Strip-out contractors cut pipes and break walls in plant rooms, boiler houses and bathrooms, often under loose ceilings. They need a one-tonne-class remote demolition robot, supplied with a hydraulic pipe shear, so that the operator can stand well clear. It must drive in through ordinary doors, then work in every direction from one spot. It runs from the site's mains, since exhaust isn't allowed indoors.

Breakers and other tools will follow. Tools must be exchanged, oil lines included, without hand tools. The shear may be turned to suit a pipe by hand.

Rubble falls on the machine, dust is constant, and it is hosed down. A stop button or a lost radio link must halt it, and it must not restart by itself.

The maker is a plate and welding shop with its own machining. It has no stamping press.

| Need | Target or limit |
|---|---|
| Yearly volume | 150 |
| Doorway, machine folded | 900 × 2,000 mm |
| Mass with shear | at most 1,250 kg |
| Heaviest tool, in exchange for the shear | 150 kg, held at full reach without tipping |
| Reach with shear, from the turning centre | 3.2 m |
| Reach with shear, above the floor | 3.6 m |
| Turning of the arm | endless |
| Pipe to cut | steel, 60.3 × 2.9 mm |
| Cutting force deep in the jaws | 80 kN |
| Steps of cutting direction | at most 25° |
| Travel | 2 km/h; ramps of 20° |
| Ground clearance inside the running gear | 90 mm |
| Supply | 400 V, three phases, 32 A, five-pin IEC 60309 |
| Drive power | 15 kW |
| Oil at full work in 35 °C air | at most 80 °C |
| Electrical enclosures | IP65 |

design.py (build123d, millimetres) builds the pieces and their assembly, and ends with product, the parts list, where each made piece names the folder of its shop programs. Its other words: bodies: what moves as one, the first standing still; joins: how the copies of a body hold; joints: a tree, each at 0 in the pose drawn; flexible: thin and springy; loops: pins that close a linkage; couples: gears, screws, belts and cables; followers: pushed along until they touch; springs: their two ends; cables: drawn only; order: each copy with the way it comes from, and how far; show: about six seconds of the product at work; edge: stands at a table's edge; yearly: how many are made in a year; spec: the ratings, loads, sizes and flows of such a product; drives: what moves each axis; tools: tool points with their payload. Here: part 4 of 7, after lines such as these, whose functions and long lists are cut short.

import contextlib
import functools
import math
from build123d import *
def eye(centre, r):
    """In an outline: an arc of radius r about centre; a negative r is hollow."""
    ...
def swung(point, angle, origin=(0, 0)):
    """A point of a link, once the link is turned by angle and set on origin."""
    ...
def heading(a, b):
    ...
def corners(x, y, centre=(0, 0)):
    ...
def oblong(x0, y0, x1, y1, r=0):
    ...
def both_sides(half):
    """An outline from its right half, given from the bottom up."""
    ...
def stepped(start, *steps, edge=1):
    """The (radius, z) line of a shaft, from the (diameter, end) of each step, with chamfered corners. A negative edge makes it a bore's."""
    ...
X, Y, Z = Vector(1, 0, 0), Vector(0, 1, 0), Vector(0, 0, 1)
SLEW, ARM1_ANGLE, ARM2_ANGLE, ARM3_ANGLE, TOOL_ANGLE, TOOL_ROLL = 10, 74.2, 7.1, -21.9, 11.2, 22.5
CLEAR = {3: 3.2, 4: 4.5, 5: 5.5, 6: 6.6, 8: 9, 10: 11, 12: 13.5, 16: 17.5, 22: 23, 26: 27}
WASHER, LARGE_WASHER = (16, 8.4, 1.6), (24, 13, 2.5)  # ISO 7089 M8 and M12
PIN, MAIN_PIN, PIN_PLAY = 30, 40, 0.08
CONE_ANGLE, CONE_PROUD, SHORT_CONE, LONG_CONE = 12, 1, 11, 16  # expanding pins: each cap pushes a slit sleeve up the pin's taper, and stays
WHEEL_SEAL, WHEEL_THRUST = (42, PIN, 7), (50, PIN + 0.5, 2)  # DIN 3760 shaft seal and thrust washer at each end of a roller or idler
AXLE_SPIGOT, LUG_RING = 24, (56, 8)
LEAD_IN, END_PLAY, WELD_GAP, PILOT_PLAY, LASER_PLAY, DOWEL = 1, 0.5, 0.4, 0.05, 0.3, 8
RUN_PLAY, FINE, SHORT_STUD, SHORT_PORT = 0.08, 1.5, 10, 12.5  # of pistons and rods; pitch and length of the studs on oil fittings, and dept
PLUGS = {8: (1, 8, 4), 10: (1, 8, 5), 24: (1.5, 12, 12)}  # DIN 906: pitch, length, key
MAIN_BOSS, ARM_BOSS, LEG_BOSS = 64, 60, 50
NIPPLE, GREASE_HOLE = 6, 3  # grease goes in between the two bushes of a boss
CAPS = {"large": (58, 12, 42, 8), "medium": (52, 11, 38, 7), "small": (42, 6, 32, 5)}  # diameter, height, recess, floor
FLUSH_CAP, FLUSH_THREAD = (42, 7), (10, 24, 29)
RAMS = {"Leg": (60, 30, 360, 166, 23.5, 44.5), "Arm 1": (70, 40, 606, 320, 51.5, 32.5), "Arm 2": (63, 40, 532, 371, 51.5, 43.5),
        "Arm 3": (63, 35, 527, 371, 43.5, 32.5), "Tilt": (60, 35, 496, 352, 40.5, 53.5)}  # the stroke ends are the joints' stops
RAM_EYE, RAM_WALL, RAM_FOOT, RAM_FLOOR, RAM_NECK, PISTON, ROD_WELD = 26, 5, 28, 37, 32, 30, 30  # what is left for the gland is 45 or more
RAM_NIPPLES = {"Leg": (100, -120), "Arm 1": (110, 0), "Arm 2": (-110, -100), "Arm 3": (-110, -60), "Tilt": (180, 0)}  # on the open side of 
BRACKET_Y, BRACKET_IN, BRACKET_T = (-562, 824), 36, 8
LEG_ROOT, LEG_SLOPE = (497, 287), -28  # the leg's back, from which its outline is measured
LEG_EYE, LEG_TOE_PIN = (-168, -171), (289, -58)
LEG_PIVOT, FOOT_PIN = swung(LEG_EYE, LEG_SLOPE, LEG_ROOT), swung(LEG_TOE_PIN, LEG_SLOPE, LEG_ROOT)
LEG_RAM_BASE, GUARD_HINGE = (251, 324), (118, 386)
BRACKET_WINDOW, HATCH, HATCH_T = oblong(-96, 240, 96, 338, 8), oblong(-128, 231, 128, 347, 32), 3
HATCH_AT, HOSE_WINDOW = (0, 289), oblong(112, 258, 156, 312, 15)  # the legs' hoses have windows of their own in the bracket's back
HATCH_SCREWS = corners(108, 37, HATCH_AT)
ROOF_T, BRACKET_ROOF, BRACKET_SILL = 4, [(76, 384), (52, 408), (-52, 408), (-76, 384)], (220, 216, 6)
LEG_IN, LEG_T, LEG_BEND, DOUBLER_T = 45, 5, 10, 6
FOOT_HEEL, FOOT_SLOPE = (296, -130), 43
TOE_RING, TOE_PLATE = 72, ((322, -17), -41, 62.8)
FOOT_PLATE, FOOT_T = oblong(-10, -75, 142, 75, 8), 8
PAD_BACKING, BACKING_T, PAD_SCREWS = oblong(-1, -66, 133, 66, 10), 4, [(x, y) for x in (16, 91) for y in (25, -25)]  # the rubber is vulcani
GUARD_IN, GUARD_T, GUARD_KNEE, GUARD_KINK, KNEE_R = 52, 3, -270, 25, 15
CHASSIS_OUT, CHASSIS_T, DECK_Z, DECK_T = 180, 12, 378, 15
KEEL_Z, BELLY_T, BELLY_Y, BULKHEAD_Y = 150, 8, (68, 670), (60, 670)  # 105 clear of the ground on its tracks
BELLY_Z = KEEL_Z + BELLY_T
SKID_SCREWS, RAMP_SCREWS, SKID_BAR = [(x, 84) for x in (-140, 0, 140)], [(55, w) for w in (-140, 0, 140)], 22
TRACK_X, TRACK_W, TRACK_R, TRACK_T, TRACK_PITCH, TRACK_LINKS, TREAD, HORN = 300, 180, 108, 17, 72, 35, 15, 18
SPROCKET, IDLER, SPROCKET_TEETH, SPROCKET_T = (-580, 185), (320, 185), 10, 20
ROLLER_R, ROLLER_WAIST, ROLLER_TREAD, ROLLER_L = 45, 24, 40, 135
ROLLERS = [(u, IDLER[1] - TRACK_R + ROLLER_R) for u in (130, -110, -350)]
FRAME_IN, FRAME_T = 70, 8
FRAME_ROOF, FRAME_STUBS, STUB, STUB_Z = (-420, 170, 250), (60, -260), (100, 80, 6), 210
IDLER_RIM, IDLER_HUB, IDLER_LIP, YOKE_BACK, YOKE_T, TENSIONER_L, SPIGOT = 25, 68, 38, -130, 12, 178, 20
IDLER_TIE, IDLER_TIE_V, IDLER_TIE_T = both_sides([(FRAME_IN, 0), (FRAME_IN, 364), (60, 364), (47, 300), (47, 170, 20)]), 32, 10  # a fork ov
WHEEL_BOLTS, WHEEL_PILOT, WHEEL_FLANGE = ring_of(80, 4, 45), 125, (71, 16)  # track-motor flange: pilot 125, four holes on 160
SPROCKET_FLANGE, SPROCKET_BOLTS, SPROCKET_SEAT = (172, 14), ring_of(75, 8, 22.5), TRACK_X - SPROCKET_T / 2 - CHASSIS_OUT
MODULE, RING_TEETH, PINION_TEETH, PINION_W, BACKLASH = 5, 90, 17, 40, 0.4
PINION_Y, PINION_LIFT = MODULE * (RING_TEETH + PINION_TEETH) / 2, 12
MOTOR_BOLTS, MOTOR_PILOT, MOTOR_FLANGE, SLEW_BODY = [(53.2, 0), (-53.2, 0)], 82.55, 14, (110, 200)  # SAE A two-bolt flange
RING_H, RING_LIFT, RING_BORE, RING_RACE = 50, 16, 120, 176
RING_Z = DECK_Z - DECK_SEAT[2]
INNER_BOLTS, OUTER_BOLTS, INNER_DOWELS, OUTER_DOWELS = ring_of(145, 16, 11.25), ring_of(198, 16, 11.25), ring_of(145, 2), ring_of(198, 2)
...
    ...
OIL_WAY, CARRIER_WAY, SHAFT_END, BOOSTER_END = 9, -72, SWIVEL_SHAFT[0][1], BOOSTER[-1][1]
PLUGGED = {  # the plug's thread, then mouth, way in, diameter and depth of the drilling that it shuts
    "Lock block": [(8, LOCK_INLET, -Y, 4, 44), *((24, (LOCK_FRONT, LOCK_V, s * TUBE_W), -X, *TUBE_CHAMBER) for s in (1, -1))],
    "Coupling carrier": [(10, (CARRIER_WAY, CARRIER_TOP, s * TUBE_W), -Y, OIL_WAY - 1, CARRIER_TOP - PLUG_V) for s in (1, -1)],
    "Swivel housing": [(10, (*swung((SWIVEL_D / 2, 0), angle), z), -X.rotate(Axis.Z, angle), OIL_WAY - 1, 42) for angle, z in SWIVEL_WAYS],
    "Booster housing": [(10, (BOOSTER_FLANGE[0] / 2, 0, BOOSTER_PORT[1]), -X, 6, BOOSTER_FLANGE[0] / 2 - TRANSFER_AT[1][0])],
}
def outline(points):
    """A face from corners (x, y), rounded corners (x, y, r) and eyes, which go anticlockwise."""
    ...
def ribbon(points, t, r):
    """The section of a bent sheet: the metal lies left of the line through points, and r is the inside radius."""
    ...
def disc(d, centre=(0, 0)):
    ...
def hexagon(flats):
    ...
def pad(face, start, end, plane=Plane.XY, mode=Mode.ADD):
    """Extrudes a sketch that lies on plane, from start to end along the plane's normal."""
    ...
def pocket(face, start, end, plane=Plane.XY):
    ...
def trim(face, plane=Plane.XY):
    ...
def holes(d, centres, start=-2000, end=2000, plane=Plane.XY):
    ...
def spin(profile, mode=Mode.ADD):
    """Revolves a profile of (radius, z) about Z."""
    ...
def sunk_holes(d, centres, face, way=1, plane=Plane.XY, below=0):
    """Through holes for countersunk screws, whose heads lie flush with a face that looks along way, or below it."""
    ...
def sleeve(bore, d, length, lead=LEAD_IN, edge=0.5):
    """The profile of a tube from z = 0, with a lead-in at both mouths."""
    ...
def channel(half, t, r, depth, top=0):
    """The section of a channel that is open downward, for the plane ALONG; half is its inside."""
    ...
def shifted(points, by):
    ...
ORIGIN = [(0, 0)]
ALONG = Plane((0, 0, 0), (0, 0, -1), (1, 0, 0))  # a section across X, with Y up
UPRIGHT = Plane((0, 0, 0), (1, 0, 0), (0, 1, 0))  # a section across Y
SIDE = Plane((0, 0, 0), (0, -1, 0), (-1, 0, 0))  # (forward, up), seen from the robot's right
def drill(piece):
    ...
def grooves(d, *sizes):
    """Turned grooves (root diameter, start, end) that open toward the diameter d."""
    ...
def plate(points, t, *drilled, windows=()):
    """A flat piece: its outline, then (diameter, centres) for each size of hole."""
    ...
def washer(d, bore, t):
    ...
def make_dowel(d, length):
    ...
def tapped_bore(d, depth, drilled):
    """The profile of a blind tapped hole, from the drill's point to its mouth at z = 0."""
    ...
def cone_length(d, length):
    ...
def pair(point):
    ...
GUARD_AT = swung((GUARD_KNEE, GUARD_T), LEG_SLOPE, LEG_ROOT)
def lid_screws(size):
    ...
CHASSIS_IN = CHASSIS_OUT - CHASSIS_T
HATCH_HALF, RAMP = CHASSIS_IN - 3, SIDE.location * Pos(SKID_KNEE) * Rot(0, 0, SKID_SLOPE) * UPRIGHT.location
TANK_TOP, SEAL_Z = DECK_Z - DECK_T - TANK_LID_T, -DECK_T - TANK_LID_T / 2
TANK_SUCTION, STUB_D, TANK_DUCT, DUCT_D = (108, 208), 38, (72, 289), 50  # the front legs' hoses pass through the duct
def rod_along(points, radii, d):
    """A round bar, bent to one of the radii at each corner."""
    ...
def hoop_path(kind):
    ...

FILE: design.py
def make_hoop(kind):
    return rod_along(*hoop_path(kind), HOOP_D)


def make_arm_3_side():
    return plate(ARM3_SIDE, ARM3_T, (MAIN_BOSS + WELD_GAP, ORIGIN), (ARM_BOSS + WELD_GAP, [ROCKER_PIVOT, (ARM3_L, 0)]), (PIN, [TILT_RAM_BASE, ARM3_LUG]))


def make_arm_3_web(which):
    (u0, v0), (u1, v1) = ARM3_WEBS[which][:2]
    with BuildPart() as web:
        pad(ribbon(ARM3_WEBS[which], WEB_T, WEB_BEND), -ARM3_IN, ARM3_IN)
        holes(40, ORIGIN, -10, 10, Plane((ARM3_HOSE_U, v0 + (v1 - v0) * (ARM3_HOSE_U - u0) / (u1 - u0), 0), z_dir=(v0 - v1, u1 - u0, 0)))  # for the tilt cylinder's hoses
    return web.part


def make_horn_ring():
    return washer(HORN_RING[0], PIN, HORN_RING[1])


def make_horn_bridge():
    return plate(corners(HORN_BRIDGE[0] / 2, ARM3_IN), WEB_T)


def make_slide_pad():
    with BuildPart() as shoe:
        pad(outline(SLIDE_PAD), 0, SLIDE_PAD_T)
        sunk_holes(5, SLIDE_PAD_SCREWS, SLIDE_PAD_T, below=SLIDE_PAD_WEAR)
    return shoe.part


def make_guard_sleeve():
    with BuildPart() as guard:
        pad(channel(SLEEVE_IN, SLEEVE_T, SLEEVE_T, 100, SLEEVE_TOP + SLEEVE_T), 0, 470, ALONG)
        trim(outline(SLEEVE))
        pocket(outline(SLEEVE_SLOT), -100, 100)
        pocket(outline(SLEEVE_NOTCH), 0, 100, UPRIGHT)
        holes(CLEAR[8], SLEEVE_SCREWS, plane=UPRIGHT)
    return guard.part


def make_guard_slider():
    with BuildPart() as guard:
        pad(channel(SLIDER_IN, TILT_GUARD_T, TILT_GUARD_T, 100, SLIDER_TOP + TILT_GUARD_T), -470, 0, ALONG)
        trim(outline(SLIDER))
        holes(CLEAR[8], SLIDER_SCREWS, plane=UPRIGHT)
    return guard.part


def make_rocker():
    return plate(ROCKER, ROCKER_T, (PIN, [(0, 0), ROCKER_RAM, (ROCKER_L, 0)]))


def make_rocker_ring():
    return washer(ROCKER_RING[0], PIN, ROCKER_RING[1])


def make_link_tube():
    w, h, wall, r = LINK_BOX
    with BuildPart() as tube:
        pad(outline(oblong(-w / 2, -h / 2, w / 2, h / 2, r)), 18, LINK_L - 18, ALONG)
        pocket(outline(oblong(wall - w / 2, wall - h / 2, w / 2 - wall, h / 2 - wall, r - wall)), 0, LINK_L, ALONG)
        holes(ARM_BOSS + 0.2, [(0, 0), (LINK_L, 0)])
    return tube.part


# ================================================================ coupler and adapter
def make_coupler_side():
    return plate(COUPLER_SIDE, COUPLER_T, (PIN, [(0, 0), LINK_EYE]), (12.5, [COUPLER_HOLE]), (CLEAR[10], KEEPER_HOLES), windows=[COUPLER_WINDOW])


def rail_blank(hand, t=RAIL_STOCK):
    start = (RAIL_T - t) * (hand > 0)
    with BuildPart() as rail:
        pad(outline(COUPLER_RAIL), start, start + t)
        holes(12.5, [COUPLER_HOLE])
    return rail.part


def make_coupler_rail(hand):
    face = RAIL_T * (hand < 0)
    with BuildPart() as rail:
        add(rail_blank(hand, RAIL_T))
        pocket(outline([(COUPLER_SOLE, face), (COUPLER_SOLE + RAIL_LEAD, face), (COUPLER_SOLE, RAIL_T / 2)]), -100, 300, Plane.YZ)
    return rail.part


def make_coupler_brow():
    return plate(COUPLER_BROW[1], COUPLER_PLATE_T)


def make_coupler_ring():
    return washer(COUPLER_RING[0], PIN, COUPLER_RING[1])


def make_coupler_deck():
    return plate(oblong(COUPLER_DECK[0], -COUPLER_IN, COUPLER_DECK[1], COUPLER_IN), COUPLER_PLATE_T, (CLEAR[10], LOCK_SCREWS), windows=[COUPLER_OPENING])


def make_coupler_jaw():
    return plate(oblong(COUPLER_JAW[0], -COUPLER_IN, COUPLER_JAW[1], COUPLER_IN), COUPLER_JAW[3])


def make_keeper():
    with BuildPart() as keeper:
        pad(outline(oblong(KEEPER[0], -COUPLER_IN, KEEPER[1], COUPLER_IN)), 0, KEEPER_T)
        for side in (1, -1):
            holes(10, [(u, KEEPER_T / 2) for u in KEEPER_SCREWS], *sorted((side * (COUPLER_IN - 17), side * COUPLER_IN)), Plane.XZ)
    return keeper.part


LOCK_FACE = ALONG.offset(LOCK_BACK).shift_origin((LOCK_BACK, LOCK_V, 0))
LOCK_INSIDE = stepped(0, (LOCK_MOUTH, LOCK_SEAT_DEPTH - LOCK_GLAND_L), (LOCK_SEAT, LOCK_SEAT_DEPTH), (LOCK_BORE, LOCK_DEPTH), (0, LOCK_DEPTH), edge=-0.8)
CLIP_GROOVE = (BORE_CLIP[0], LOCK_SEAT_DEPTH - LOCK_GLAND_L - CIRCLIP_GROOVE, LOCK_SEAT_DEPTH - LOCK_GLAND_L)
WEDGE_ROOF = Plane((*swung((0, -BAR_D / 2), WEDGE_TAPER, REAR_BAR), 0), Z, Y.rotate(Axis.Z, WEDGE_TAPER))


def make_lock_block():
    r, (root, start, end) = LOCK_ROD / 2, TUBE_GROOVE
    guide = [(0, 0), (r + 0.8, 0), (r, 0.8), (r, start), (root / 2, start), (root / 2, end), (r, end), (r, 30), (0, 30)]
    with BuildPart() as block:
        pad(outline(oblong(LOCK_BACK, LOCK_SOLE, LOCK_FRONT, LOCK_TOP)), -LOCK_HALF, LOCK_HALF)
        drill("Lock block")
        for w, profile in ((0, ORIGIN + LOCK_INSIDE), (0, oblong(0, CLIP_GROOVE[1], CLIP_GROOVE[0] / 2, CLIP_GROOVE[2])), (TUBE_W, guide), (-TUBE_W, guide)):
            seat = LOCK_FACE.location * Pos(w, 0)
            revolve(outline(profile).moved(seat * Plane.XZ.location), Axis.Z.located(seat), mode=Mode.SUBTRACT)
    return block.part


def make_lock_gland():
    with BuildPart() as gland:
        spin(LOCK_GLAND + LOCK_GLAND_BORE[::-1])
        grooves(LOCK_SEAT, LOCK_GLAND_GROOVE)
        grooves(0, LOCK_ROD_GROOVE)
    return gland.part


def make_lock_piston():
    with BuildPart() as piston:
        spin([*tapped_bore(*LOCK_ROD_HOLE), *LOCK_PISTON, (0, LOCK_PISTON_L)])
        grooves(LOCK_BORE, LOCK_PISTON_GROOVE)
    return piston.part


def make_oil_tube():
    with BuildPart() as tube:
        spin([(TUBE_BORE / 2, -SHORT_STUD), *OIL_TUBE, (TUBE_BORE / 2, TUBE_L)])
        grooves(LOCK_ROD, TUBE_RELIEF)
        pocket(hexagon(TUBE_KEY[0]), TUBE_L - TUBE_KEY[1], TUBE_L)
    return tube.part


def make_carrier():
    with BuildPart() as carrier:
        pad(outline(oblong(CARRIER_BACK, CARRIER_SOLE, CARRIER_FRONT, CARRIER_TOP)), -CARRIER_HALF, CARRIER_HALF)
        sunk_holes(10, [(0, LOCK_V)], CARRIER_BACK, -1, ALONG)
        drill("Coupling carrier")
    return carrier.part


def make_lock_wedge():
    with BuildPart() as wedge:
        pad(outline(oblong(WEDGE_TIP, WEDGE_SOLE, CARRIER_BACK, CARRIER_TOP)), -WEDGE_HALF, WEDGE_HALF)
        split(bisect_by=WEDGE_ROOF, keep=Keep.BOTTOM)
        holes(CLEAR[8], WEDGE_SCREWS, plane=ALONG)
        holes(WEDGE_RECESS[0], WEDGE_SCREWS, WEDGE_TIP, WEDGE_TIP + WEDGE_RECESS[1], ALONG)
    return wedge.part


def make_plug_block():
    with BuildPart() as block:
        pad(outline(oblong(*PLUG_BLOCK)), -PLUG_BLOCK_HALF, PLUG_BLOCK_HALF)
        drill("Coupling block")
    return block.part


def make_plug(d):
    _, length, key = PLUGS[d]
    with BuildPart() as plug:
        pad(disc(d), -length, 0)
        pocket(hexagon(key), -length / 2, 0)
    return plug.part


def make_screw_in(thread, flats, body, nose=None, mouth=None):
    """A bought fitting on a stud that points down; body and mouth are (diameter, top), and nose is (diameter, depth), which it stops 2 short of."""
    with BuildPart() as fitting:
        pad(disc(thread), -SHORT_STUD, 0)
        pad(hexagon(flats), 0, 8)
        pad(disc(body[0]), 8, body[1])
        if nose:
            pad(disc(nose[0] - 0.1), 2 - nose[1], 0)
        if mouth:
            holes(mouth[0] + 0.1, ORIGIN, 8, mouth[1])
    return fitting.part


def make_adapter_base():
    kick, angle, length = ADAPTER_KICK
    with BuildPart() as base:
        pad(ribbon([swung((-length, 0), -angle, (kick, ADAPTER_BASE)), (kick, ADAPTER_BASE), (ADAPTER_FRONT, ADAPTER_BASE)], ADAPTER_BASE_T, 24), -ADAPTER_HALF, ADAPTER_HALF)
        sunk_holes(10, shifted(SWIVEL_BOLTS, (SHEAR_U, 0)), ADAPTER_FLOOR, 1, UPRIGHT)
        holes(SWIVEL_D, [(SHEAR_U, 0)], plane=UPRIGHT)
        sunk_holes(10, PLUG_BLOCK_SCREWS, ADAPTER_BASE, -1, UPRIGHT)
        pocket(outline(ADAPTER_NOTCH), ADAPTER_BASE, 0, UPRIGHT)
    return base.part


def make_adapter_side():
    return plate(ADAPTER_SIDE, ADAPTER_T, (BAR_END + LASER_PLAY, [REAR_BAR, FRONT_BAR]), windows=[ADAPTER_WINDOW])


def make_adapter_lip():
    return plate(ADAPTER_LIP, ADAPTER_BASE_T)


def make_adapter_bar():
    r, tip = BAR_END / 2, BAR_L / 2
    end = [(BAR_D / 2, ADAPTER_IN), (r, ADAPTER_IN), (r, tip - LEAD_IN), (r - LEAD_IN, tip), (BAR_CENTRE / 2, tip), (0, tip - BAR_CENTRE / 2)]
    with BuildPart() as bar:
        spin([(x, -z) for x, z in end[::-1]] + end)
    return bar.part


def make_collar():
    return washer(COLLAR[0], BAR_END + WELD_GAP, COLLAR[1])


# ================================================================ swivel and shear
def make_swivel_housing():
    with BuildPart() as housing:
        spin(SWIVEL_BODY + SWIVEL_INSIDE[::-1])
        drill("Swivel housing")
    return housing.part


def transfer_seats(way):
    """The tubes' bores in the spigot that lies along way from the neck's middle, with a lead-in for the O-rings."""
    r, mouth, floor = TRANSFER[0] / 2, HEAD_PLATE_T / 2 - SPIGOT_L, TRANSFER[2] / 2 + END_PLAY
    profile = [(0, mouth), (r + 0.8, mouth), (r, mouth + 0.8), (r, floor), (0, floor)]
    for centre in TRANSFER_AT:
        seat = Pos(*centre, NECK_MIDDLE)
        revolve(outline([(x, way * z) for x, z in profile]).moved(seat * Plane.XZ.location), Axis.Z.located(seat), mode=Mode.SUBTRACT)


def make_transfer_tube():
    (seat, bore, length), (groove, land, width) = TRANSFER, TRANSFER_GROOVE
    r = (seat - PILOT_PLAY) / 2
    end = [(bore / 2, 0), (r - 0.6, 0), (r, 1.5), (r, land), (groove / 2, land), (groove / 2, land + width), (r, land + width)]
    with BuildPart() as tube:
        spin(end + [(x, length - z) for x, z in end[::-1]])
    return tube.part


def make_swivel_shaft():
    with BuildPart() as shaft:
        spin([(0, SHAFT_END), *SWIVEL_SHAFT, (0, SHAFT_TOP)])
        grooves(SWIVEL_BORE, *SHAFT_GROOVES)
        trim(outline(corners(*SHAFT_FLATS)))
        transfer_seats(1)
        drill("Swivel shaft")
    return shaft.part


def make_swivel_washer():
    return washer(*SWIVEL_WASHER)


def make_retainer():
    with BuildPart() as retainer:
        pad(disc(RETAINER[0]), 0, RETAINER[1])
        sunk_holes(10, RETAINER_SCREWS, RETAINER[1])
    return retainer.part


INDEX_AXIS = Plane((0, INDEX_Y, 0), Y, -X)


def make_index_post():
    with BuildPart() as post:
        pad(outline(oblong(*INDEX_POST)), -POST_HALF, POST_HALF)
        holes(INDEX_D, ORIGIN, plane=INDEX_AXIS)
        holes(BUSH_THREAD - FINE, ORIGIN, INDEX_SEAT, POST_FACE, INDEX_AXIS)
        holes(BUSH_THREAD, ORIGIN, POST_FACE - PORT_DEPTH, POST_FACE, INDEX_AXIS)
        drill("Index post")
    return post.part


def make_index_pin():
    with BuildPart() as pin:
        spin([(0, INDEX_TIP), *INDEX_PIN, (0, INDEX_PIN[-1][1])])
        grooves(INDEX_D, *INDEX_RELIEFS)
    return pin.part


def make_index_bush():
    with BuildPart() as bush:
        spin(INDEX_BUSH + INDEX_BUSH_BORE[::-1])
        trim(hexagon(BUSH_FLATS))
        grooves(BUSH_THREAD + 1, BUSH_RELIEF)
    return bush.part


def make_index_spring():
    d, wire, length = INDEX_SPRING
    return washer(d, d - 2 * wire, length)


def make_index_knob():
    with BuildPart() as knob:
        spin(shifted(tapped_bore(*KNOB_HOLE), (0, KNOB_FOOT)) + KNOB)
    return knob.part


def head_plan(inset):
    x, z, corner = HEAD[0] - inset, HEAD[1] - SKIN_T, HEAD[2] + 2
    return both_sides([(x - corner, -z), (x, corner - z), (x, z - corner), (x - corner, z)])


def pilot_seat(mouth, end):
    r = HEAD_PILOT / 2
    spin([(0, mouth), (r + 0.5, mouth), (r, mouth + math.copysign(0.5, end - mouth)), (r, end), (0, end)], Mode.SUBTRACT)


def make_head_plate():
    with BuildPart() as head:
        pad(outline(head_plan(4)), 0, HEAD_PLATE_T)
        holes(CLEAR[12], HEAD_BOLTS)
        sunk_holes(12, BOOSTER_BOLTS, HEAD_PLATE_T)
        sunk_holes(12, POST_SCREWS, 0, -1)
        pilot_seat(HEAD_PLATE_T, 0)
        holes(DOWEL, [HEAD_DOWEL])
        for side in (1, -1):
            holes(6, pair((HEAD_SCREW_X, HEAD_PLATE_T / 2)), *sorted((side * (HEAD[1] - SKIN_T - 14), side * HEAD[1])), Plane.XZ)
    return head.part


def make_head_flange():
    x, z = HEAD_NOTCH - 1, HEAD[1]
    with BuildPart() as flange:
        pad(outline(both_sides([(x, -z), (x, 6 - z), (HEAD[0] - 5, 26 - z), (HEAD[0] - 5, z - 26), (x, z - 6), (x, z)])), 0, HEAD_FLANGE_T)
        holes(CLEAR[12], HEAD_BOLTS + BOOSTER_BOLTS)
        holes(DOWEL + 0.1, [HEAD_DOWEL])
        pilot_seat(0, HEAD_FLANGE_T)
    return flange.part


def make_head_cover(hand):
    x, z, corner = HEAD
    with BuildPart() as cover:
        pad(ribbon(both_sides([(x, 0.3), (x, z - corner), (x - corner, z)]), SKIN_T, 4), -HEAD_Y[1], -HEAD_Y[0], Plane.XZ)
        pocket(outline(oblong(-HEAD_NOTCH, HEAD_Y[0] - 5, HEAD_NOTCH, SHEAR_TOP + HEAD_FLANGE_T + 0.5, 1)), 0, 100)
        holes(CLEAR[6], pair((HEAD_SCREW_X, NECK_MIDDLE)))
        pocket(outline(BUSH_NOTCH), *sorted((0, 2 * hand * x)), ALONG)
    return cover.part


def make_head_lid():
    x, z, corner = HEAD
    return plate(both_sides([(x - 1, 0.3), (x - 1, z - corner - 0.5, 5), (x - corner - 0.5, z - 1, 5)]), SKIN_T, (SWIVEL_D + 2, ORIGIN))


@functools.cache
def shell_body(wall):
    """The shear cover's outside, or its inside: it flares to the head in a curve, and to the lobes in straight runs."""
    def rib(y, seam, face, height, r):
        lean, inset = math.atan((seam - face) / height), wall * (1.25 if y <= SHELL_LOBES[1][0] else 1)
        half = [(seam + 10 * math.tan(lean) - inset / math.cos(lean), -10), (face + wall * math.tan(lean) - inset / math.cos(lean), height - wall, r - wall)]
        return outline(both_sides(half)).moved(Plane.XZ.offset(-y).location)

    with BuildPart() as body:
        loft([rib(*station) for station in SHELL_BODY])
        loft([rib(*station) for station in SHELL_LOBES], ruled=True)
    return body.part


def shell_hollow(stock=0):
    """The room in the cover, with the jaws' mouth, less the bosses at the seam and the pad."""
    inner, (mouth, height), lean = shell_body(SHELL_WALL), SHELL_MOUTH, math.tan(math.radians(SHELL_DRAFT))
    with BuildPart() as hollow:
        add(inner)
        for x, y in (p for centre in SEAM_SCREWS for p in pair(centre)):
            extrude(outline([eye((x, y), SEAM_BOSS), eye((1.5 * x, y), SEAM_BOSS)]).moved(Pos(0, 0, -11)), 70, taper=SHELL_DRAFT, mode=Mode.SUBTRACT)
        pocket(outline(SHELL_PAD), FORK_IN + FORK_T - stock, SHELL_Z)
        pad(outline([(-720, -10), (mouth + (height + 10) * lean, -10), (mouth, height, 8), (-720, height)]), -120, 120, Plane.YZ)
    return hollow.part


def shell_casting(stock=0):
    outer, hollow, (low, high), lean = shell_body(0), shell_hollow(stock), SHELL_Y, math.tan(math.radians(SHELL_DRAFT))
    with BuildPart() as casting:
        add(outer)
        trim(outline([(low - stock * lean, -stock), (high + stock * lean, -stock), (high - 90 * lean, 90), (low + 90 * lean, 90)]), Plane.YZ)
        add(hollow, mode=Mode.SUBTRACT)
    return casting.part


def make_shear_cover():
    """One of two cast shells; the screws on one side go into the other shell."""
    casting, far_side = shell_casting(), [(-x, y) for x, y in SEAM_SCREWS]
    with BuildPart() as cover:
        add(casting)
        holes(SEAM_RECESS[0], SEAM_SCREWS + far_side, SEAM_RECESS[1])
        holes(SHELL_NOTCH[0], pair((HEAD_BOLTS[0][0], SHELL_NOTCH[1])))
        holes(CLEAR[5], SEAM_SCREWS)
        holes(5, far_side)
        holes(CLEAR[6], [LOBE_HOLE])
        for d, centres in FACE_SCREWS.items():
            holes(CLEAR[d], centres)
    return cover.part


def make_booster_housing():
    with BuildPart() as housing:
        spin([*BOOSTER, (0, BOOSTER_END), *BOOSTER_INSIDE[::-1]])
        grooves(BARREL_THREAD[0] + 1, *BOOSTER_GROOVES)
        grooves(0, CARTRIDGE_RELIEF)
        trim(outline(corners(BOOSTER_FLANGE[0], BOOSTER_FLATS)))
        transfer_seats(-1)
        drill("Booster housing")
    return housing.part

def make_intensifier():
    """Its upper face seals on the inlet and the return; the high pressure leaves through the lower one."""
    (d, top), (thread, length) = CARTRIDGE, CARTRIDGE_THREAD
    with BuildPart() as cartridge:
        spin([(0, PISTON_TOP + 1), *stepped(PISTON_TOP + 1, (thread, PISTON_TOP + length), (d - 0.1, top)), (0, top)])
        pocket(hexagon(14), PISTON_TOP, PISTON_TOP + 10)
    return cartridge.part


def make_shear_barrel():
    x, z = BARREL_PORT
    with BuildPart() as barrel:
        spin(BARREL + BARREL_INSIDE[::-1])
        grooves(0, ROD_SEAL, ROD_WIPER, BARREL_RELIEF)
        for s in (1, -1):
            pocket(disc(2 * BARREL_FLAT, TRUNNION_AT), *sorted((s * FORK_IN, s * 60)), Plane.XZ)
            pad(disc(TRUNNION - PILOT_PLAY, TRUNNION_AT), *sorted((s * FORK_IN, s * TRUNNION_END)), Plane.XZ)
        pocket(outline(oblong(x, z - 13, 60, z + 15)), -60, 60, Plane.XZ)
        drill("Shear barrel")
    return barrel.part


def make_shear_piston():
    with BuildPart() as piston:
        spin([(0, SHEAR_PISTON[0][1]), *SHEAR_PISTON, (0, PISTON_TOP)])
        grooves(SHEAR_BORE, PISTON_SEAL, ROD_RELIEF)
        drill("Shear piston")
    return piston.part


def make_seal(d, groove):
    """It fills its groove, and is squeezed 0.6 by the diameter d."""
    root, start, end = groove
    with BuildPart() as seal:
        spin(oblong(root / 2, start + 0.2, d / 2 + math.copysign(0.6, d - root), end - 0.2))
    return seal.part


CROSSHEAD_HALF, CROSSHEAD_BAR = CROSSHEAD_X + TOGGLE_R, CROSSHEAD_Y + TOGGLE_R + 2
CROSSHEAD = [(-CROSSHEAD_HALF, ROD_END), (-CROSSHEAD_HALF, CROSSHEAD_BAR), (CROSSHEAD_X - TOGGLE_R, CROSSHEAD_BAR, 9), eye((CROSSHEAD_X, CROSSHEAD_Y), TOGGLE_R), (CROSSHEAD_HALF, ROD_END)]


def make_crosshead():
    """A bar with a lug in the plane of each jaw."""
    with BuildPart() as head:
        pad(outline(oblong(-CROSSHEAD_HALF, CROSSHEAD_BAR, CROSSHEAD_HALF, ROD_END)), -JAW_T, JAW_T)
        for side in (Plane.XY, Plane.XY.rotated((0, 180, 0))):
            pad(outline(CROSSHEAD), 2 * JAW_PLAY, JAW_T, side)
        holes(TOGGLE_RUN, pair((CROSSHEAD_X, CROSSHEAD_Y)))
        holes(ROD_THREAD[0] - FINE, ORIGIN, ROD_END - ROD_THREAD[1] - 6, ROD_END, UPRIGHT)
        holes(ROD_THREAD[0], ORIGIN, ROD_END - ROD_THREAD[1] - 3, ROD_END, UPRIGHT)
    return head.part


def make_fork_plate():
    with BuildPart() as fork:
        pad(outline(FORK), 0, FORK_T)
        holes(JAW_BOLT, [(0, JAW_PIVOT)])
        holes(TRUNNION, [TRUNNION_AT])
        sunk_holes(10, FORK_BOLTS, FORK_T)
        for d, centres in FACE_SCREWS.items():
            holes(d, centres)
    return fork.part


def jaw_blank():
    return plate(JAW, JAW_T, (JAW_BOLT, ORIGIN), (TOGGLE_RUN, [JAW_TAIL]))


JAW_SLOPE = Plane(Pos(0, JAW_TAPER[0], JAW_T) * Rot(JAW_TAPER[1], 0, 0) * Pos(0, -JAW_TAPER[0] - 2))


def jaw_crown():
    """On the slope: the line that the rounding of the back ends on, just outside the blade."""
    return Face(outline(JAW_CROWN).outer_wire().offset_2d(1))


def make_jaw():
    centre, r, (start, end) = JAW_EDGE
    run, (drop, length) = (JAW_T + 1) / math.tan(math.radians(JAW_BEVEL)), TIP_RELIEF
    wheel = lambda inner, outer: outline([(inner, 0), (outer, 0), (outer + run, JAW_T + 1), (inner, JAW_T + 1)])
    heel = JAW_TIP[1] + length
    with BuildPart() as crown:
        pad(jaw_crown(), -2 * JAW_T, 0)
        fillet(crown.edges().group_by(Axis.Z)[-1], JAW_ROUND)
    with BuildPart() as jaw:
        add(jaw_blank())
        add(crown.part.moved(JAW_SLOPE.location), mode=Mode.INTERSECT)
        revolve(wheel(r - 15, r).moved(Pos(centre) * Rot(0, 0, end - 8) * Plane.XZ.location), Axis((*centre, 0), (0, 0, 1)), start - end + 8, mode=Mode.SUBTRACT)
        revolve(wheel(0, JAW_THROAT).moved(Pos(THROAT_AT) * Rot(0, 0, start) * Plane.XZ.location), Axis((*THROAT_AT, 0), (0, 0, 1)), 180, mode=Mode.SUBTRACT)
        pocket(outline([(heel, 0), (heel - 2 * length, 2 * drop), (heel - 2 * length, 0)]), 0, 100, Plane.YZ)
    return jaw.part


def make_toggle(bore):
    ends, waist = [(0, 0), (TOGGLE_L, 0)], [eye((TOGGLE_L / 2, side * sum(TOGGLE_WAIST)), -TOGGLE_WAIST[1]) for side in (-1, 1)]
    return plate([eye(ends[0], TOGGLE_R), waist[0], eye(ends[1], TOGGLE_R), waist[1]], TOGGLE_T, (bore, ends))


def make_toggle_pin():
    """Grease goes in at the clip's end and comes out in the middle."""
    r, groove, top = TOGGLE_PIN / 2, CIRCLIP[1] / 2, TOGGLE_STACK + CIRCLIP_GROOVE
    with BuildPart() as pin:
        spin([(0, 0), (r - LEAD_IN, 0), (r, LEAD_IN), (r, TOGGLE_STACK), (groove, TOGGLE_STACK), (groove, top), (r, top), (r, TOGGLE_PIN_L - LEAD_IN),
              (r - LEAD_IN, TOGGLE_PIN_L), (0, TOGGLE_PIN_L)])
        spin([(x, TOGGLE_PIN_L - z) for x, z in tapped_bore(*TOGGLE_GREASE_WAY) + ORIGIN], Mode.SUBTRACT)
        holes(GREASE_HOLE, [(0, TOGGLE_STACK / 2)], 0, r, Plane.YZ)
    return pin.part


def make_circlip(size, gap):
    with BuildPart() as clip:
        add(washer(*size))
        pocket(outline(oblong(0, -gap / 2, size[0], gap / 2)), 0, size[2])
    return clip.part


def make_thrust_washer():
    with BuildPart() as ring:
        spin(sleeve(JAW_BOLT + 0.1, THRUST_D, FORK_IN - JAW_T - 2 * JAW_PLAY, 0.6, 0.6))
    return ring.part


JAW_GRIP, JAW_TAKE_UP = 2 * (FORK_IN + FORK_T), 2
NUT_H, NUT_SLOT, NUT_PIN = 21, (5.5, 14), (5, 36, 17)  # width and floor of the nut's slots; diameter, length and height of the pin through them


def make_jaw_bolt():
    with BuildPart() as bolt:
        pad(hexagon(46), 0, 12)
        pad(disc(JAW_BOLT - 0.05), JAW_TAKE_UP - JAW_GRIP, 0)  # the nut stays clear of the shoulder: it sets the jaws' play, 0.19 to a slot, and is then pinned
        pad(disc(JAW_THREAD), -JAW_GRIP - NUT_H - 2, 0)
        holes(NUT_PIN[0], [(0, -JAW_GRIP - NUT_PIN[2])], plane=Plane.YZ)
        holes(NIPPLE, ORIGIN, -(JAW_GRIP + JAW_T) / 2 - 3, 12)  # a grease way to each jaw
        holes(GREASE_HOLE, [(0, (side * JAW_T - JAW_GRIP) / 2) for side in (1, -1)], 0, JAW_BOLT, Plane.YZ)
    return bolt.part


def make_castle_nut():
    with BuildPart() as nut:
        pad(disc(54), 0, 4)
        pad(hexagon(41), 4, NUT_SLOT[1])
        pad(disc(38), NUT_SLOT[1], NUT_H)
        for angle in (0, 45, 90, 135):
            pocket(outline(corners(25, NUT_SLOT[0] / 2)).rotate(Axis.Z, angle), NUT_SLOT[1], NUT_H)
        holes(JAW_THREAD, ORIGIN)
    return nut.part


def make_spring_pin():
    d, length, _ = NUT_PIN
    with BuildPart() as pin:
        add(make_dowel(d, length))
        holes(d - 2, ORIGIN)
    return pin.part


def make_slotted_screw():
    with BuildPart() as screw:
        spin([(0, -FACE_SCREW_L), (5, -FACE_SCREW_L), (5, 0), (16, 0), (16, 4, 1.5), (0, 4)])
        pocket(outline(oblong(-1, -11, 1, 11)), 2, 4)
    return screw.part


def make_flat_screw():
    with BuildPart() as screw:
        spin([(0, -FACE_SCREW_L), (6, -FACE_SCREW_L), (6, 0), (12, 0), (12, 2, 1), (0, 2)])
        pocket(hexagon(8), -3, 2)
    return screw.part


# ================================================================ the order of assembly
PLACES, BODIES, JOINS, JOINTS, LOOPS, RAM_PARTS, TAILS, STEPS = {}, {"frame": []}, [], [], [], {}, {}, [[]]
FLIP = Rot(180, 0, 0)
UP = UPRIGHT.location  # stands a piece's Z on the Y of a side view
DOWN = -90  # where most grease nipples point


def at(point, angle=0, z=0):
    return Pos(*point, z) * Rot(0, 0, angle)


def where(frame, *point):
    return [round(v, 4) for v in (frame * Pos(*point)).position]


def towards(frame, way):
    return [round(v, 6) for v in (frame * Pos(way.normalized())).position - frame.position]


def copy(piece, body, place):
    PLACES.setdefault(piece, []).append(place)
    BODIES.setdefault(body, []).append(f"{piece}-{len(PLACES[piece])}")
    return BODIES[body][-1]


def step(copies, frame, way, travel):
    STEPS[-1].append({"put": copies, "from": towards(frame, way), "travel": travel} if STEPS[-1] else {"put": copies})


def put(piece, body, place, way=Z, travel=150, **joins):
    """Fits one copy, which comes from way in its own axes; joins are weld=[copies], press=[copies] and so on."""
    name = copy(piece, body, place)
    step([name], place, way, travel)
    JOINS.extend([name, other, kind] for kind, others in joins.items() for other in others)
    return name


def screws(size, body, frame, centres=((0, 0),), z=0):
    """Class 10.9; those without a lock nut are set with thread locker."""
    step([copy(size, body, frame * at(c, 0, z)) for c in centres], frame, Z, int(size.rpartition("x")[2]) + 8)


def washered(size, body, frame, centres=((0, 0),), z=0):
    step([copy("Washer M8", body, frame * at(c, 0, z)) for c in centres], frame, Z, 15)
    screws(size, body, frame, centres, z + WASHER[2])


@contextlib.contextmanager
def aside(name, frame=Location(), way=Z, travel=400):
    """What is built on the bench first, then fitted as one."""
    STEPS.append([])
    yield
    steps = STEPS.pop()
    first = not STEPS[-1]
    STEPS[-1] += [{"group": name, "steps": steps}, {"put": ["@" + name], **({} if first else {"from": towards(frame, way), "travel": travel})}]


def by_way(frame, *moves, **more):
    """The last step takes several straight moves, given from its place outward."""
    STEPS[-1][-1] = {"put": STEPS[-1][-1]["put"], "path": [[move.length * v for v in towards(frame, move)] for move in moves], **more}


def hinge(name, on, moves, frame, point=(0, 0), span=None, axis=Z, **more):
    JOINTS.append({"name": name, "type": "hinge", "on": on, "moves": moves, "at": where(frame, *point), "axis": towards(frame, axis), **({"range": span} if span else {}), **more})


def slide(name, on, moves, frame, span, axis=X, **more):
    JOINTS.append({"name": name, "type": "slide", "on": on, "moves": moves, "at": where(frame, 0, 0), "axis": towards(frame, axis), "range": span, **more})


def loop(first, second, frame, point, **more):
    LOOPS.append({"between": [first, second], "at": where(frame, *point), "axis": towards(frame, Z), **more})


def bushes(d, body, frame, half, boss):
    for end in (Location(), FLIP):
        put(f"Bush {d}", body, frame * end * Pos(0, 0, half) * FLIP, -Z, 60, press=[boss])


def nipple(body, frame, boss, angle=DOWN):
    put("Grease nipple", body, frame * Rot(0, 0, angle) * Pos(boss / 2, 0) * ALONG.location, travel=20)


def hose_ends(unit, body, frame, *elbows, via=()):
    """Screws a hose end into each port of a unit; elbows are the ways that they point, if they aren't straight."""
    for k, (hose, mouth, way) in enumerate(PORTS[unit]):
        size, _, _, length, height, _ = FITTINGS[hose]
        place = frame * Plane(mouth, elbows[k] if elbows else Z.cross(Vector(way)) + X * abs(way[2]), way).location
        put(f"Hose {'elbow' if elbows else 'end'} {size}", body, place, travel=20)
        if via:
            by_way(frame, 100 * Vector(way), *via)
        TAILS[unit, k] = [(body, (place * (Pos(s, 0, height) if elbows else Pos(0, 0, s))).position) for s in (length, length + 3)]


def plugs(piece, body, frame):
    """Like all threads that hold oil, they are set with sealant."""
    for d, mouth, way, *_ in PLUGGED[piece]:
        put(f"Plug M{d}", body, frame * Plane(mouth, z_dir=-way).offset(-0.5).location, travel=20)


def o_ring(size, body, frame, groove, way, travel):
    put(f"O-ring {size}", body, frame * Pos(0, 0, sum(groove[1:]) / 2), way, travel)


def pivot(d, body, frame, half, cap, cheeks, way=Z):
    """An expanding pin through a fork; the cheek on +Z is given first."""
    pin = put(f"Pin {d}x{2 * half}", body, frame * Pos(0, 0, -half), way, 2 * half + 20)
    for end, cheek in zip((Location(), FLIP), cheeks):
        put(f"Cone sleeve {d}x{cone_length(d, 2 * half)}", body, frame * end * Pos(0, 0, half), travel=25, press=[pin, cheek])
        put(f"Pin cap {cap}", body, frame * end * Pos(0, 0, half + CONE_PROUD), travel=20)
        screw, seat = ("Sunk screw M10x25", FLUSH_CAP[1]) if cap == "flush" else ("Bolt M16x30", CAPS[cap][3])
        screws(screw, body, frame * end, z=half + CONE_PROUD + seat)


def ram(name, kind, frame, base, tip, on, moves, way):
    angle, out = heading(base, tip), math.dist(base, tip) - RAMS[kind][2]
    parts = [copy(f"{kind} cylinder {part}", f"{name} {part}", frame * at(end, angle)) for part, end in (("barrel", base), ("rod", tip))]
    head = copy(f"{kind} cylinder eye", f"{name} rod", frame * at(tip, angle))
    JOINS.append([head, parts[1], "weld"])
    with aside(f"{name} cylinder", frame * at(base, angle), way, 300):
        step([*parts, head], frame, way, 0)
        for part, boss, end, half, turn in zip(("barrel", "rod"), (parts[0], head), (base, tip), RAMS[kind][4:], RAM_NIPPLES[kind]):
            bushes(PIN, f"{name} {part}", frame * at(end), half, boss)
            nipple(f"{name} {part}", frame * at(end, angle), 2 * RAM_EYE, turn)
    hinge(f"{name} cylinder eye", on, f"{name} barrel", frame, base)
    slide(f"{name} cylinder", f"{name} barrel", f"{name} rod", frame * at(base, angle), [round(-out, 2), round(RAMS[kind][3] - out, 2)])
    loop(f"{name} rod", moves, frame, tip)
    RAM_PARTS[name] = parts
    return frame * at(base, angle), frame * at(tip, angle)


# ---------------------------------------------------------------- the links in their pose
SIDE_VIEW, DECK, TURRET = SIDE.location, Pos(0, 0, DECK_Z), Rot(0, 0, SLEW)
ARM = TURRET * SIDE_VIEW
SHOULDER = swung((ARM1_L, 0), ARM1_ANGLE, ARM1_FOOT)
ELBOW = swung((ARM2_L, 0), ARM2_ANGLE, SHOULDER)
WRIST, ROCKER_AT = swung((ARM3_L, 0), ARM3_ANGLE, ELBOW), swung(ROCKER_PIVOT, ARM3_ANGLE, ELBOW)
LINK_FOOT = swung(LINK_EYE, TOOL_ANGLE, WRIST)
LINK_SPAN = math.dist(ROCKER_AT, LINK_FOOT)
ROCKER_ANGLE = heading(ROCKER_AT, LINK_FOOT) + math.degrees(math.acos((ROCKER_L ** 2 + LINK_SPAN ** 2 - LINK_L ** 2) / (2 * ROCKER_L * LINK_SPAN)))
LINK_HEAD = swung((ROCKER_L, 0), ROCKER_ANGLE, ROCKER_AT)
ARM1, ARM2, ARM3 = ARM * at(ARM1_FOOT, ARM1_ANGLE), ARM * at(SHOULDER, ARM2_ANGLE), ARM * at(ELBOW, ARM3_ANGLE)
ROCKERS, LINK, COUPLER = ARM * at(ROCKER_AT, ROCKER_ANGLE), ARM * at(LINK_HEAD, heading(LINK_HEAD, LINK_FOOT)), ARM * at(WRIST, TOOL_ANGLE)
SHEAR = COUPLER * Pos(SHEAR_U, ADAPTER_BASE) * Rot(0, TOOL_ROLL, 0)
HANDS = {"left": 1, "right": -1}
OUTRIGGERS = {f"{end} {hand} leg": Plane((0, y, 0), (s, 0, 0), (0, -s, 0)).location for end, y in zip(("front", "rear"), BRACKET_Y) for hand, s in HANDS.items()}
BRACKET_OUT, LEG_OUT = BRACKET_IN + BRACKET_T, LEG_IN + LEG_T


def outward(s, x, point):
    """On the robot's side s, x from the middle, with Z pointing away from it."""
    return SIDE_VIEW * at(point, 0, -s * x) * (Rot(0, 180, 0) if s > 0 else Location())


# ---------------------------------------------------------------- chassis weldment (MAG fillet welds throughout)
deck = put("Deck", "frame", Pos(0, 0, DECK_Z - DECK_T))
sides = [put("Chassis side", "frame", SIDE_VIEW * Pos(0, 0, w), -Y, 300, weld=[deck]) for w in (-CHASSIS_OUT, CHASSIS_IN)]
for y in BULKHEAD_Y:
    put("Bulkhead", "frame", Pos(0, y + 8, 0) * Plane.XZ.location, -Y, 300, weld=sides)
put("Belly plate", "frame", Pos(0, 0, BELLY_Z), -Z, weld=sides)
put("Skid bar", "frame", RAMP * Pos(RAMP_SCREWS[0][0], 0, BELLY_T + SKID_BAR / 2) * UP, Y, weld=sides)
leg_bosses, ram_forks = [], []
for y, turn in zip(BRACKET_Y, (0, 180)):
    end = Pos(0, y, 0) * Rot(0, 0, turn) * Plane.XZ.location
    back = put("Bracket back", "frame", end * Pos(0, 0, -BRACKET_OUT), weld=sides)
    between = [put("Bracket roof", "frame", end, weld=[back]), put("Bracket sill", "frame", end * Pos(0, BRACKET_SILL[1]) * UP, weld=[back])]
    for centre in pair(LEG_PIVOT):
        between.append(put("Leg boss", "frame", end * at(centre, DOWN, -BRACKET_OUT), weld=[back]))
        leg_bosses.append((end * at(centre), between[-1]))
    rings = [put("Bracket ring", "frame", end * at(centre, 0, -BRACKET_IN), weld=[back]) for centre in pair(LEG_RAM_BASE)]
    with aside(f"{'rear' if turn else 'front'} bracket face", end, Z, 150):
        face = put("Bracket face", "frame", end * Pos(0, 0, BRACKET_IN), weld=between)  # the seams round the bosses are dressed flush for the legs
        for centre in HATCH_SCREWS:
            put("Blind weld nut", "frame", end * at(centre, 0, BRACKET_IN) * FLIP, travel=20, weld=[face])
        forks = [(put("Bracket ring", "frame", end * at(centre, 0, BRACKET_IN) * FLIP, weld=[face]), ring) for centre, ring in zip(pair(LEG_RAM_BASE), rings)]
    ram_forks += [fork[::-1] for fork in forks[::-1]] if turn else forks
GUIDE = Pos(0, BRACKET_Y[1], BRACKET_ROOF[1][1]) * Rot(0, 0, 90)
put("Cable guide", "frame", GUIDE, weld=[put("Guide foot", "frame", GUIDE, weld=[between[0]])])
for side, s in zip(sides, HANDS.values()):
    middle = Pos(s * TRACK_X, 0, 0) * SIDE_VIEW
    stubs = [put("Frame stub", "frame", outward(s, CHASSIS_OUT, (u, STUB_Z)), weld=[side]) for u in FRAME_STUBS]
    inner = put("Track frame inner side", "frame", middle * Pos(0, 0, s * (FRAME_IN + FRAME_T / 2) - FRAME_T / 2), -s * Z, weld=stubs)
    roof = put("Track frame roof", "frame", middle * Pos(0, FRAME_ROOF[2]) * UP, s * Y, 200, weld=[inner])
    seat = put("Tensioner seat", "frame", middle * at(IDLER) * Pos(YOKE_BACK - 2 * YOKE_T - TENSIONER_L, 0) * ALONG.location, s * X, 200, weld=[inner, roof])
    tie = put("Track frame tie", "frame", at((s * TRACK_X, YOKE_T + TENSIONER_L - YOKE_BACK - IDLER[0]), 180, IDLER[1] + IDLER_TIE_V), -s * X, 200, weld=[inner, seat])
    put("Track frame side", "frame", middle * Pos(0, 0, -s * (FRAME_IN + FRAME_T / 2) - FRAME_T / 2), -s * Z, weld=[roof, seat, tie])
for frame, boss in leg_bosses:
    bushes(PIN, "frame", frame, BRACKET_OUT, boss)
    nipple("frame", frame, LEG_BOSS)

# ---------------------------------------------------------------- outriggers
LEG_RANGE, LEG_RAMS = [0, 103], {}  # folded, they stay within the tracks' width
for (name, frame), rings in zip(OUTRIGGERS.items(), ram_forks):
    leg, guard, out = frame * at(LEG_ROOT, LEG_SLOPE), name + " guard", Z if name in ("front left leg", "rear right leg") else -Z
    foot = leg * at(FOOT_HEEL, FOOT_SLOPE) * Pos(0, -FOOT_T) * UP
    LEG_RAMS[name], _ = ram(name, "Leg", frame, LEG_RAM_BASE, FOOT_PIN, "frame", name, X)
    pivot(PIN, "frame", frame * at(LEG_RAM_BASE), BRACKET_IN, "flush", rings if "left" in name else rings[::-1], out)
    with aside(name, leg, X, 600):
        halves = [put("Leg half A", name, leg)]
        halves.append(put("Leg half B", name, leg, -Z, weld=halves[:1]))
        put("Toe plate", name, leg * at(*TOE_PLATE[:2]) * Pos(0, -LEG_T) * UP, weld=halves)
        put("Foot plate", name, foot, -Z, weld=halves)
        for half, w, way in zip(halves, (LEG_OUT, -LEG_OUT - DOUBLER_T), (Z, -Z)):
            put("Leg doubler", name, leg * at(LEG_EYE, 0, w), way, weld=[half])
            put("Toe ring", name, leg * at(LEG_TOE_PIN, 0, w), way, weld=[half])
        with aside(f"{name} pad", foot, -Z, 150):
            backing = put("Pad backing", name, foot * Pos(0, 0, -BACKING_T))
            put("Foot pad", name, foot, -Z, overmould=[backing])
        screws("Cap screw M8x12", name, foot * FLIP, PAD_SCREWS, BACKING_T)
    for centre in (LEG_EYE, LEG_TOE_PIN):
        pivot(PIN, name, leg * at(centre), LEG_OUT + DOUBLER_T, "medium", halves, out)
    hinge(name, "frame", name, frame, LEG_PIVOT, LEG_RANGE)
    with aside(guard, frame, Y, 200):
        shell = put("Leg guard", guard, frame * at(GUARD_AT, LEG_SLOPE))
        put("Guard lug", guard, frame * at(GUARD_HINGE, LEG_SLOPE + GUARD_KINK), -Y, weld=[shell])
    bolt = frame * at(GUARD_HINGE) * (Location() if out == Z else FLIP)
    screws("Bolt M10x100", "frame", bolt, z=BRACKET_OUT)
    put("Lock nut M10", "frame", bolt * FLIP * Pos(0, 0, BRACKET_OUT), travel=16)
    hinge(guard, "frame", guard, frame, GUARD_HINGE, [0, 85])

# ---------------------------------------------------------------- running gear
YOKE_IN = IDLER_HUB / 2 + WHEEL_THRUST[2] + END_PLAY


def sealed_bushes(body, frame, length, hub):
    bushes(PIN, body, frame, length / 2 - WHEEL_SEAL[2], hub)
    for end in (Location(), FLIP):  # the lips face outward, so that fresh grease drives the dirt out
        put("Wheel seal", body, frame * end * Pos(0, 0, length / 2 - WHEEL_SEAL[2]), travel=20, press=[hub])
        put("Wheel thrust washer", "frame", frame * end * Pos(0, 0, length / 2 + END_PLAY), travel=20)


for hand, s in HANDS.items():
    middle, wheel, motor = Pos(s * TRACK_X, 0, 0) * SIDE_VIEW, f"{hand} sprocket", outward(s, CHASSIS_OUT, SPROCKET)
    step([copy("Track motor", "frame", motor), copy("Track motor case", wheel, motor)], motor, Z, 400)
    screws("Cap screw M12x30", "frame", motor, WHEEL_BOLTS, WHEEL_FLANGE[1])
    put("Sprocket", wheel, motor * Pos(0, 0, SPROCKET_SEAT))
    screws("Cap screw M10x35", wheel, motor, SPROCKET_BOLTS, SPROCKET_SEAT + SPROCKET_T)
    hinge(f"{hand} track", "frame", wheel, middle, SPROCKET, axis=-Z)
    with aside(f"{hand} idler"):
        yoke = put("Yoke back", "frame", middle * at(IDLER) * Pos(YOKE_BACK - YOKE_T, 0) * ALONG.location)
        for w in (YOKE_IN, -YOKE_IN - FRAME_T):
            put("Yoke cheek", "frame", middle * at(IDLER, 0, w), X, weld=[yoke])
        put("Track tensioner", "frame", middle * at(IDLER) * Pos(YOKE_BACK - YOKE_T - TENSIONER_L, 0) * ALONG.location, -Z)
        screws("Bolt M16x30", "frame", middle * at(IDLER) * ALONG.location, z=YOKE_BACK)
        with aside(f"{hand} idler wheel", middle, X, 200):
            hub = put("Idler hub", f"{hand} idler", middle * at(IDLER, 0, -IDLER_HUB / 2))
            put("Idler", f"{hand} idler", middle * at(IDLER, 0, -IDLER_RIM / 2), weld=[hub])
            sealed_bushes(f"{hand} idler", middle * at(IDLER), IDLER_HUB, hub)
        for end in (Location(), FLIP):
            put("Idler spacer", "frame", middle * at(IDLER) * end * Pos(0, 0, YOKE_IN + FRAME_T))
        put(f"Pin {PIN}x{2 * FRAME_IN}", "frame", outward(s, TRACK_X + FRAME_IN, IDLER) * FLIP, travel=160)
    by_way(middle, (IDLER_LIP + AXLE_SPIGOT / 2 + 2) * X, -300 * Y)
    hinge(f"{hand} idler", "frame", f"{hand} idler", middle, IDLER, axis=-Z)
    for k, centre in enumerate(ROLLERS, 1):
        roller = f"{hand} roller {k}"
        with aside(roller, middle, -Y, 100):
            sealed_bushes(roller, middle * at(centre), ROLLER_L, put("Roller", roller, middle * at(centre)))
            put(f"Pin {PIN}x{2 * FRAME_IN}", "frame", outward(s, TRACK_X + FRAME_IN, centre) * FLIP, travel=160)
        hinge(roller, "frame", roller, middle, centre, axis=-Z)
    step([copy("Grease bolt M16x30", "frame", outward(s, TRACK_X + FRAME_IN + FRAME_T, centre)) for centre in (IDLER, *ROLLERS)], middle, -s * Z, 38)
    STEPS[-1].append({"put": [copy("Rubber track", "frame", middle * at(SPROCKET))], "in_place": "wound"})  # endless: it is levered on with the idler slid back

# ---------------------------------------------------------------- tank, hatches, slew drive
with aside("tank", way=-Z, travel=300):
    front, back = (Pos(0, y, 0) * Plane.XZ.location for y in TANK_Y)
    shell = put("Tank shell", "frame", back)
    HAND = at(HAND_HOLE_AT, 0, TANK_Z)
    for centre in TANK_COVER_SCREWS:  # closed nuts, so that no oil passes the threads
        put("Blind weld nut", "frame", HAND * at(centre, 0, TANK_T), travel=20, weld=[shell])
    ends = [put("Tank front", "frame", front * Pos(0, 0, -LAND - TANK_T), weld=[shell]), put("Tank back", "frame", back * Pos(0, 0, LAND), -Z, weld=[shell])]
    put("Glass boss", "frame", front * at(SIGHT_GLASS_AT, 0, -LAND), weld=ends[:1])
    put("Tank duct", "frame", back * at(TANK_DUCT), Z, 420, weld=ends)
    put("Suction stub", "frame", back * at(TANK_SUCTION, 0, -35), -Z, weld=ends[1:])
    with aside("tank lid", travel=150):
        lid = put("Tank lid", "frame", Pos(0, 0, TANK_TOP), weld=[shell, *ends])
        for centre in TANK_SCREWS:
            put("Blind weld nut", "frame", at(centre, 0, TANK_TOP) * FLIP, travel=20, weld=[lid])
        put("Dip tube", "frame", at(DRAIN_AT, 0, TANK_TOP) * FLIP, weld=[lid])
    put("Tank gasket", "frame", HAND * Pos(0, 0, -TANK_GASKET_T), -Z)
    SUMP = HAND * Pos(0, 0, -TANK_GASKET_T - TANK_COVER[1])
    put("Tank cover", "frame", SUMP, -Z)
    screws("Sunk screw M10x30", "frame", SUMP * FLIP, TANK_COVER_SCREWS)
    put("Drain plug", "frame", SUMP, -Z, 20)
screws("Bolt M10x40", "frame", DECK, TANK_SCREWS)
put("Sight glass", "frame", front * at(SIGHT_GLASS_AT, 0, GLASS_BOSS[2] - LAND), travel=15)
UNDERSIDE = Pos(0, 0, KEEL_Z) * Rot(0, 180, 0)
put("Skid plate", "frame", Location(), -Z)
screws("Sunk screw M8x16", "frame", UNDERSIDE, SKID_SCREWS)
screws("Sunk screw M8x16", "frame", RAMP * FLIP, RAMP_SCREWS)
for piece, centre in (("Return filter", FILTER_AT), ("Filler breather", BREATHER_AT)):
    with aside(piece.lower(), travel=250):  # reached with the nose cover off and the arm's slot slewed over it
        put(piece, "frame", DECK * at(centre))
        put("Tank seal", "frame", DECK * at(centre, 0, SEAL_Z), -Z, 200)
    screws("Cap screw M6x16", "frame", DECK * at(centre), FILTER_SCREWS, 8)
for y, turn in zip(BRACKET_Y, (0, 180)):
    end = Pos(0, y, 0) * Rot(0, 0, turn) * Plane.XZ.location
    if turn:
        with aside("rear hatch", end, Z, 200):
            put("Rear hatch", "frame", end * Pos(0, 0, BRACKET_OUT))
            INLET, SWITCH = end * at(INLET_AT, 0, BRACKET_OUT + HATCH_T), end * at(SWITCH_AT, 0, BRACKET_OUT)
            put("Mains inlet", "frame", INLET)
            screws("Cap screw M5x20", "frame", INLET, INLET_SCREWS, 6)
            step([copy("Lock nut M5", "frame", INLET * FLIP * at(centre, 0, HATCH_T)) for centre in INLET_SCREWS], INLET, -Z, 20)
            put("Main switch", "frame", SWITCH, -Z)
            put("Main switch handle", "frame", SWITCH * Pos(0, 0, HATCH_T))
            screws("Cap screw M4x12", "frame", SWITCH, SWITCH_SCREWS, HATCH_T + 3)
            screws("Cap screw M6x16", "frame", end, [HATCH_EARTH], BRACKET_OUT + HATCH_T)
            HATCH_LUG = end * at(HATCH_EARTH, 180, BRACKET_OUT) * FLIP
            put("Earth lug", "frame", HATCH_LUG, travel=20)
            put("Lock nut M6", "frame", HATCH_LUG * Pos(0, 0, EARTH_LUG[2]), travel=20)
            BACK_BOX = end * at(HATCH_AT, 0, BRACKET_OUT - INLET_BOX[2])
            with aside("inlet box", end, -Z, 100):
                put("Inlet box", "frame", BACK_BOX)
                put("Inlet box gasket", "frame", BACK_BOX * Pos(0, 0, INLET_BOX[2] - INLET_GROOVE[1]), travel=20)
                for d, centre in INLET_GLANDS:
                    put(f"Gland M{d}", "frame", BACK_BOX * at(centre) * FLIP, travel=50)
            screws("Cap screw M4x12", "frame", BACK_BOX, lid_screws(INLET_BOX), INLET_BOX[2] + HATCH_T)
    else:
        put("Front hatch", "frame", end * Pos(0, 0, BRACKET_OUT))
    screws("Bolt M10x25", "frame", end, HATCH_SCREWS, BRACKET_OUT + HATCH_T)
step([copy("Rotary union", "frame", DECK), copy("Rotary union spindle", "union spindle", DECK * TURRET)], DECK, Z, 200)
screws("Cap screw M10x25", "frame", DECK, UNION_BOLTS, 12)
hose_ends("Rotary union", "frame", DECK, via=(150 * Y, -400 * Z))
hose_ends("Tank lid", "frame", Pos(0, 0, TANK_TOP), (*swung((1, 0), 38), 0))
for centre in INNER_DOWELS:
    put("Dowel 8x30", "frame", DECK * at(centre, 0, -DECK_T), travel=40, press=[deck])
RING = Pos(0, 0, RING_Z)
step([copy("Slew ring inner race", "frame", RING), copy("Slew ring geared race", "turret", RING * TURRET)], DECK, Z, 150)
screws("Cap screw M12x50", "frame", RING, INNER_BOLTS, RING_H - 12)
SLEW_MOTOR, SLEW_NOSE = DECK * Pos(0, PINION_Y, -DECK_T), DECK_T + PINION_LIFT
PINION = SLEW_MOTOR * Rot(0, 0, 90 - (SLEW - 90) * RING_TEETH / PINION_TEETH)
step([copy("Slew motor", "frame", SLEW_MOTOR), copy("Slew motor shaft", "pinion", PINION)], DECK, -Z, 350)
screws("Bolt M12x45", "frame", SLEW_MOTOR, MOTOR_BOLTS, DECK_T)
for centre in MOTOR_BOLTS:  # they are only held while the bolts are driven from above
    put("Lock nut M12", "frame", SLEW_MOTOR * at(centre, 90, -MOTOR_FLANGE) * FLIP)
    by_way(SLEW_MOTOR, -18 * Z, Vector(centre) / 2, -300 * Z)
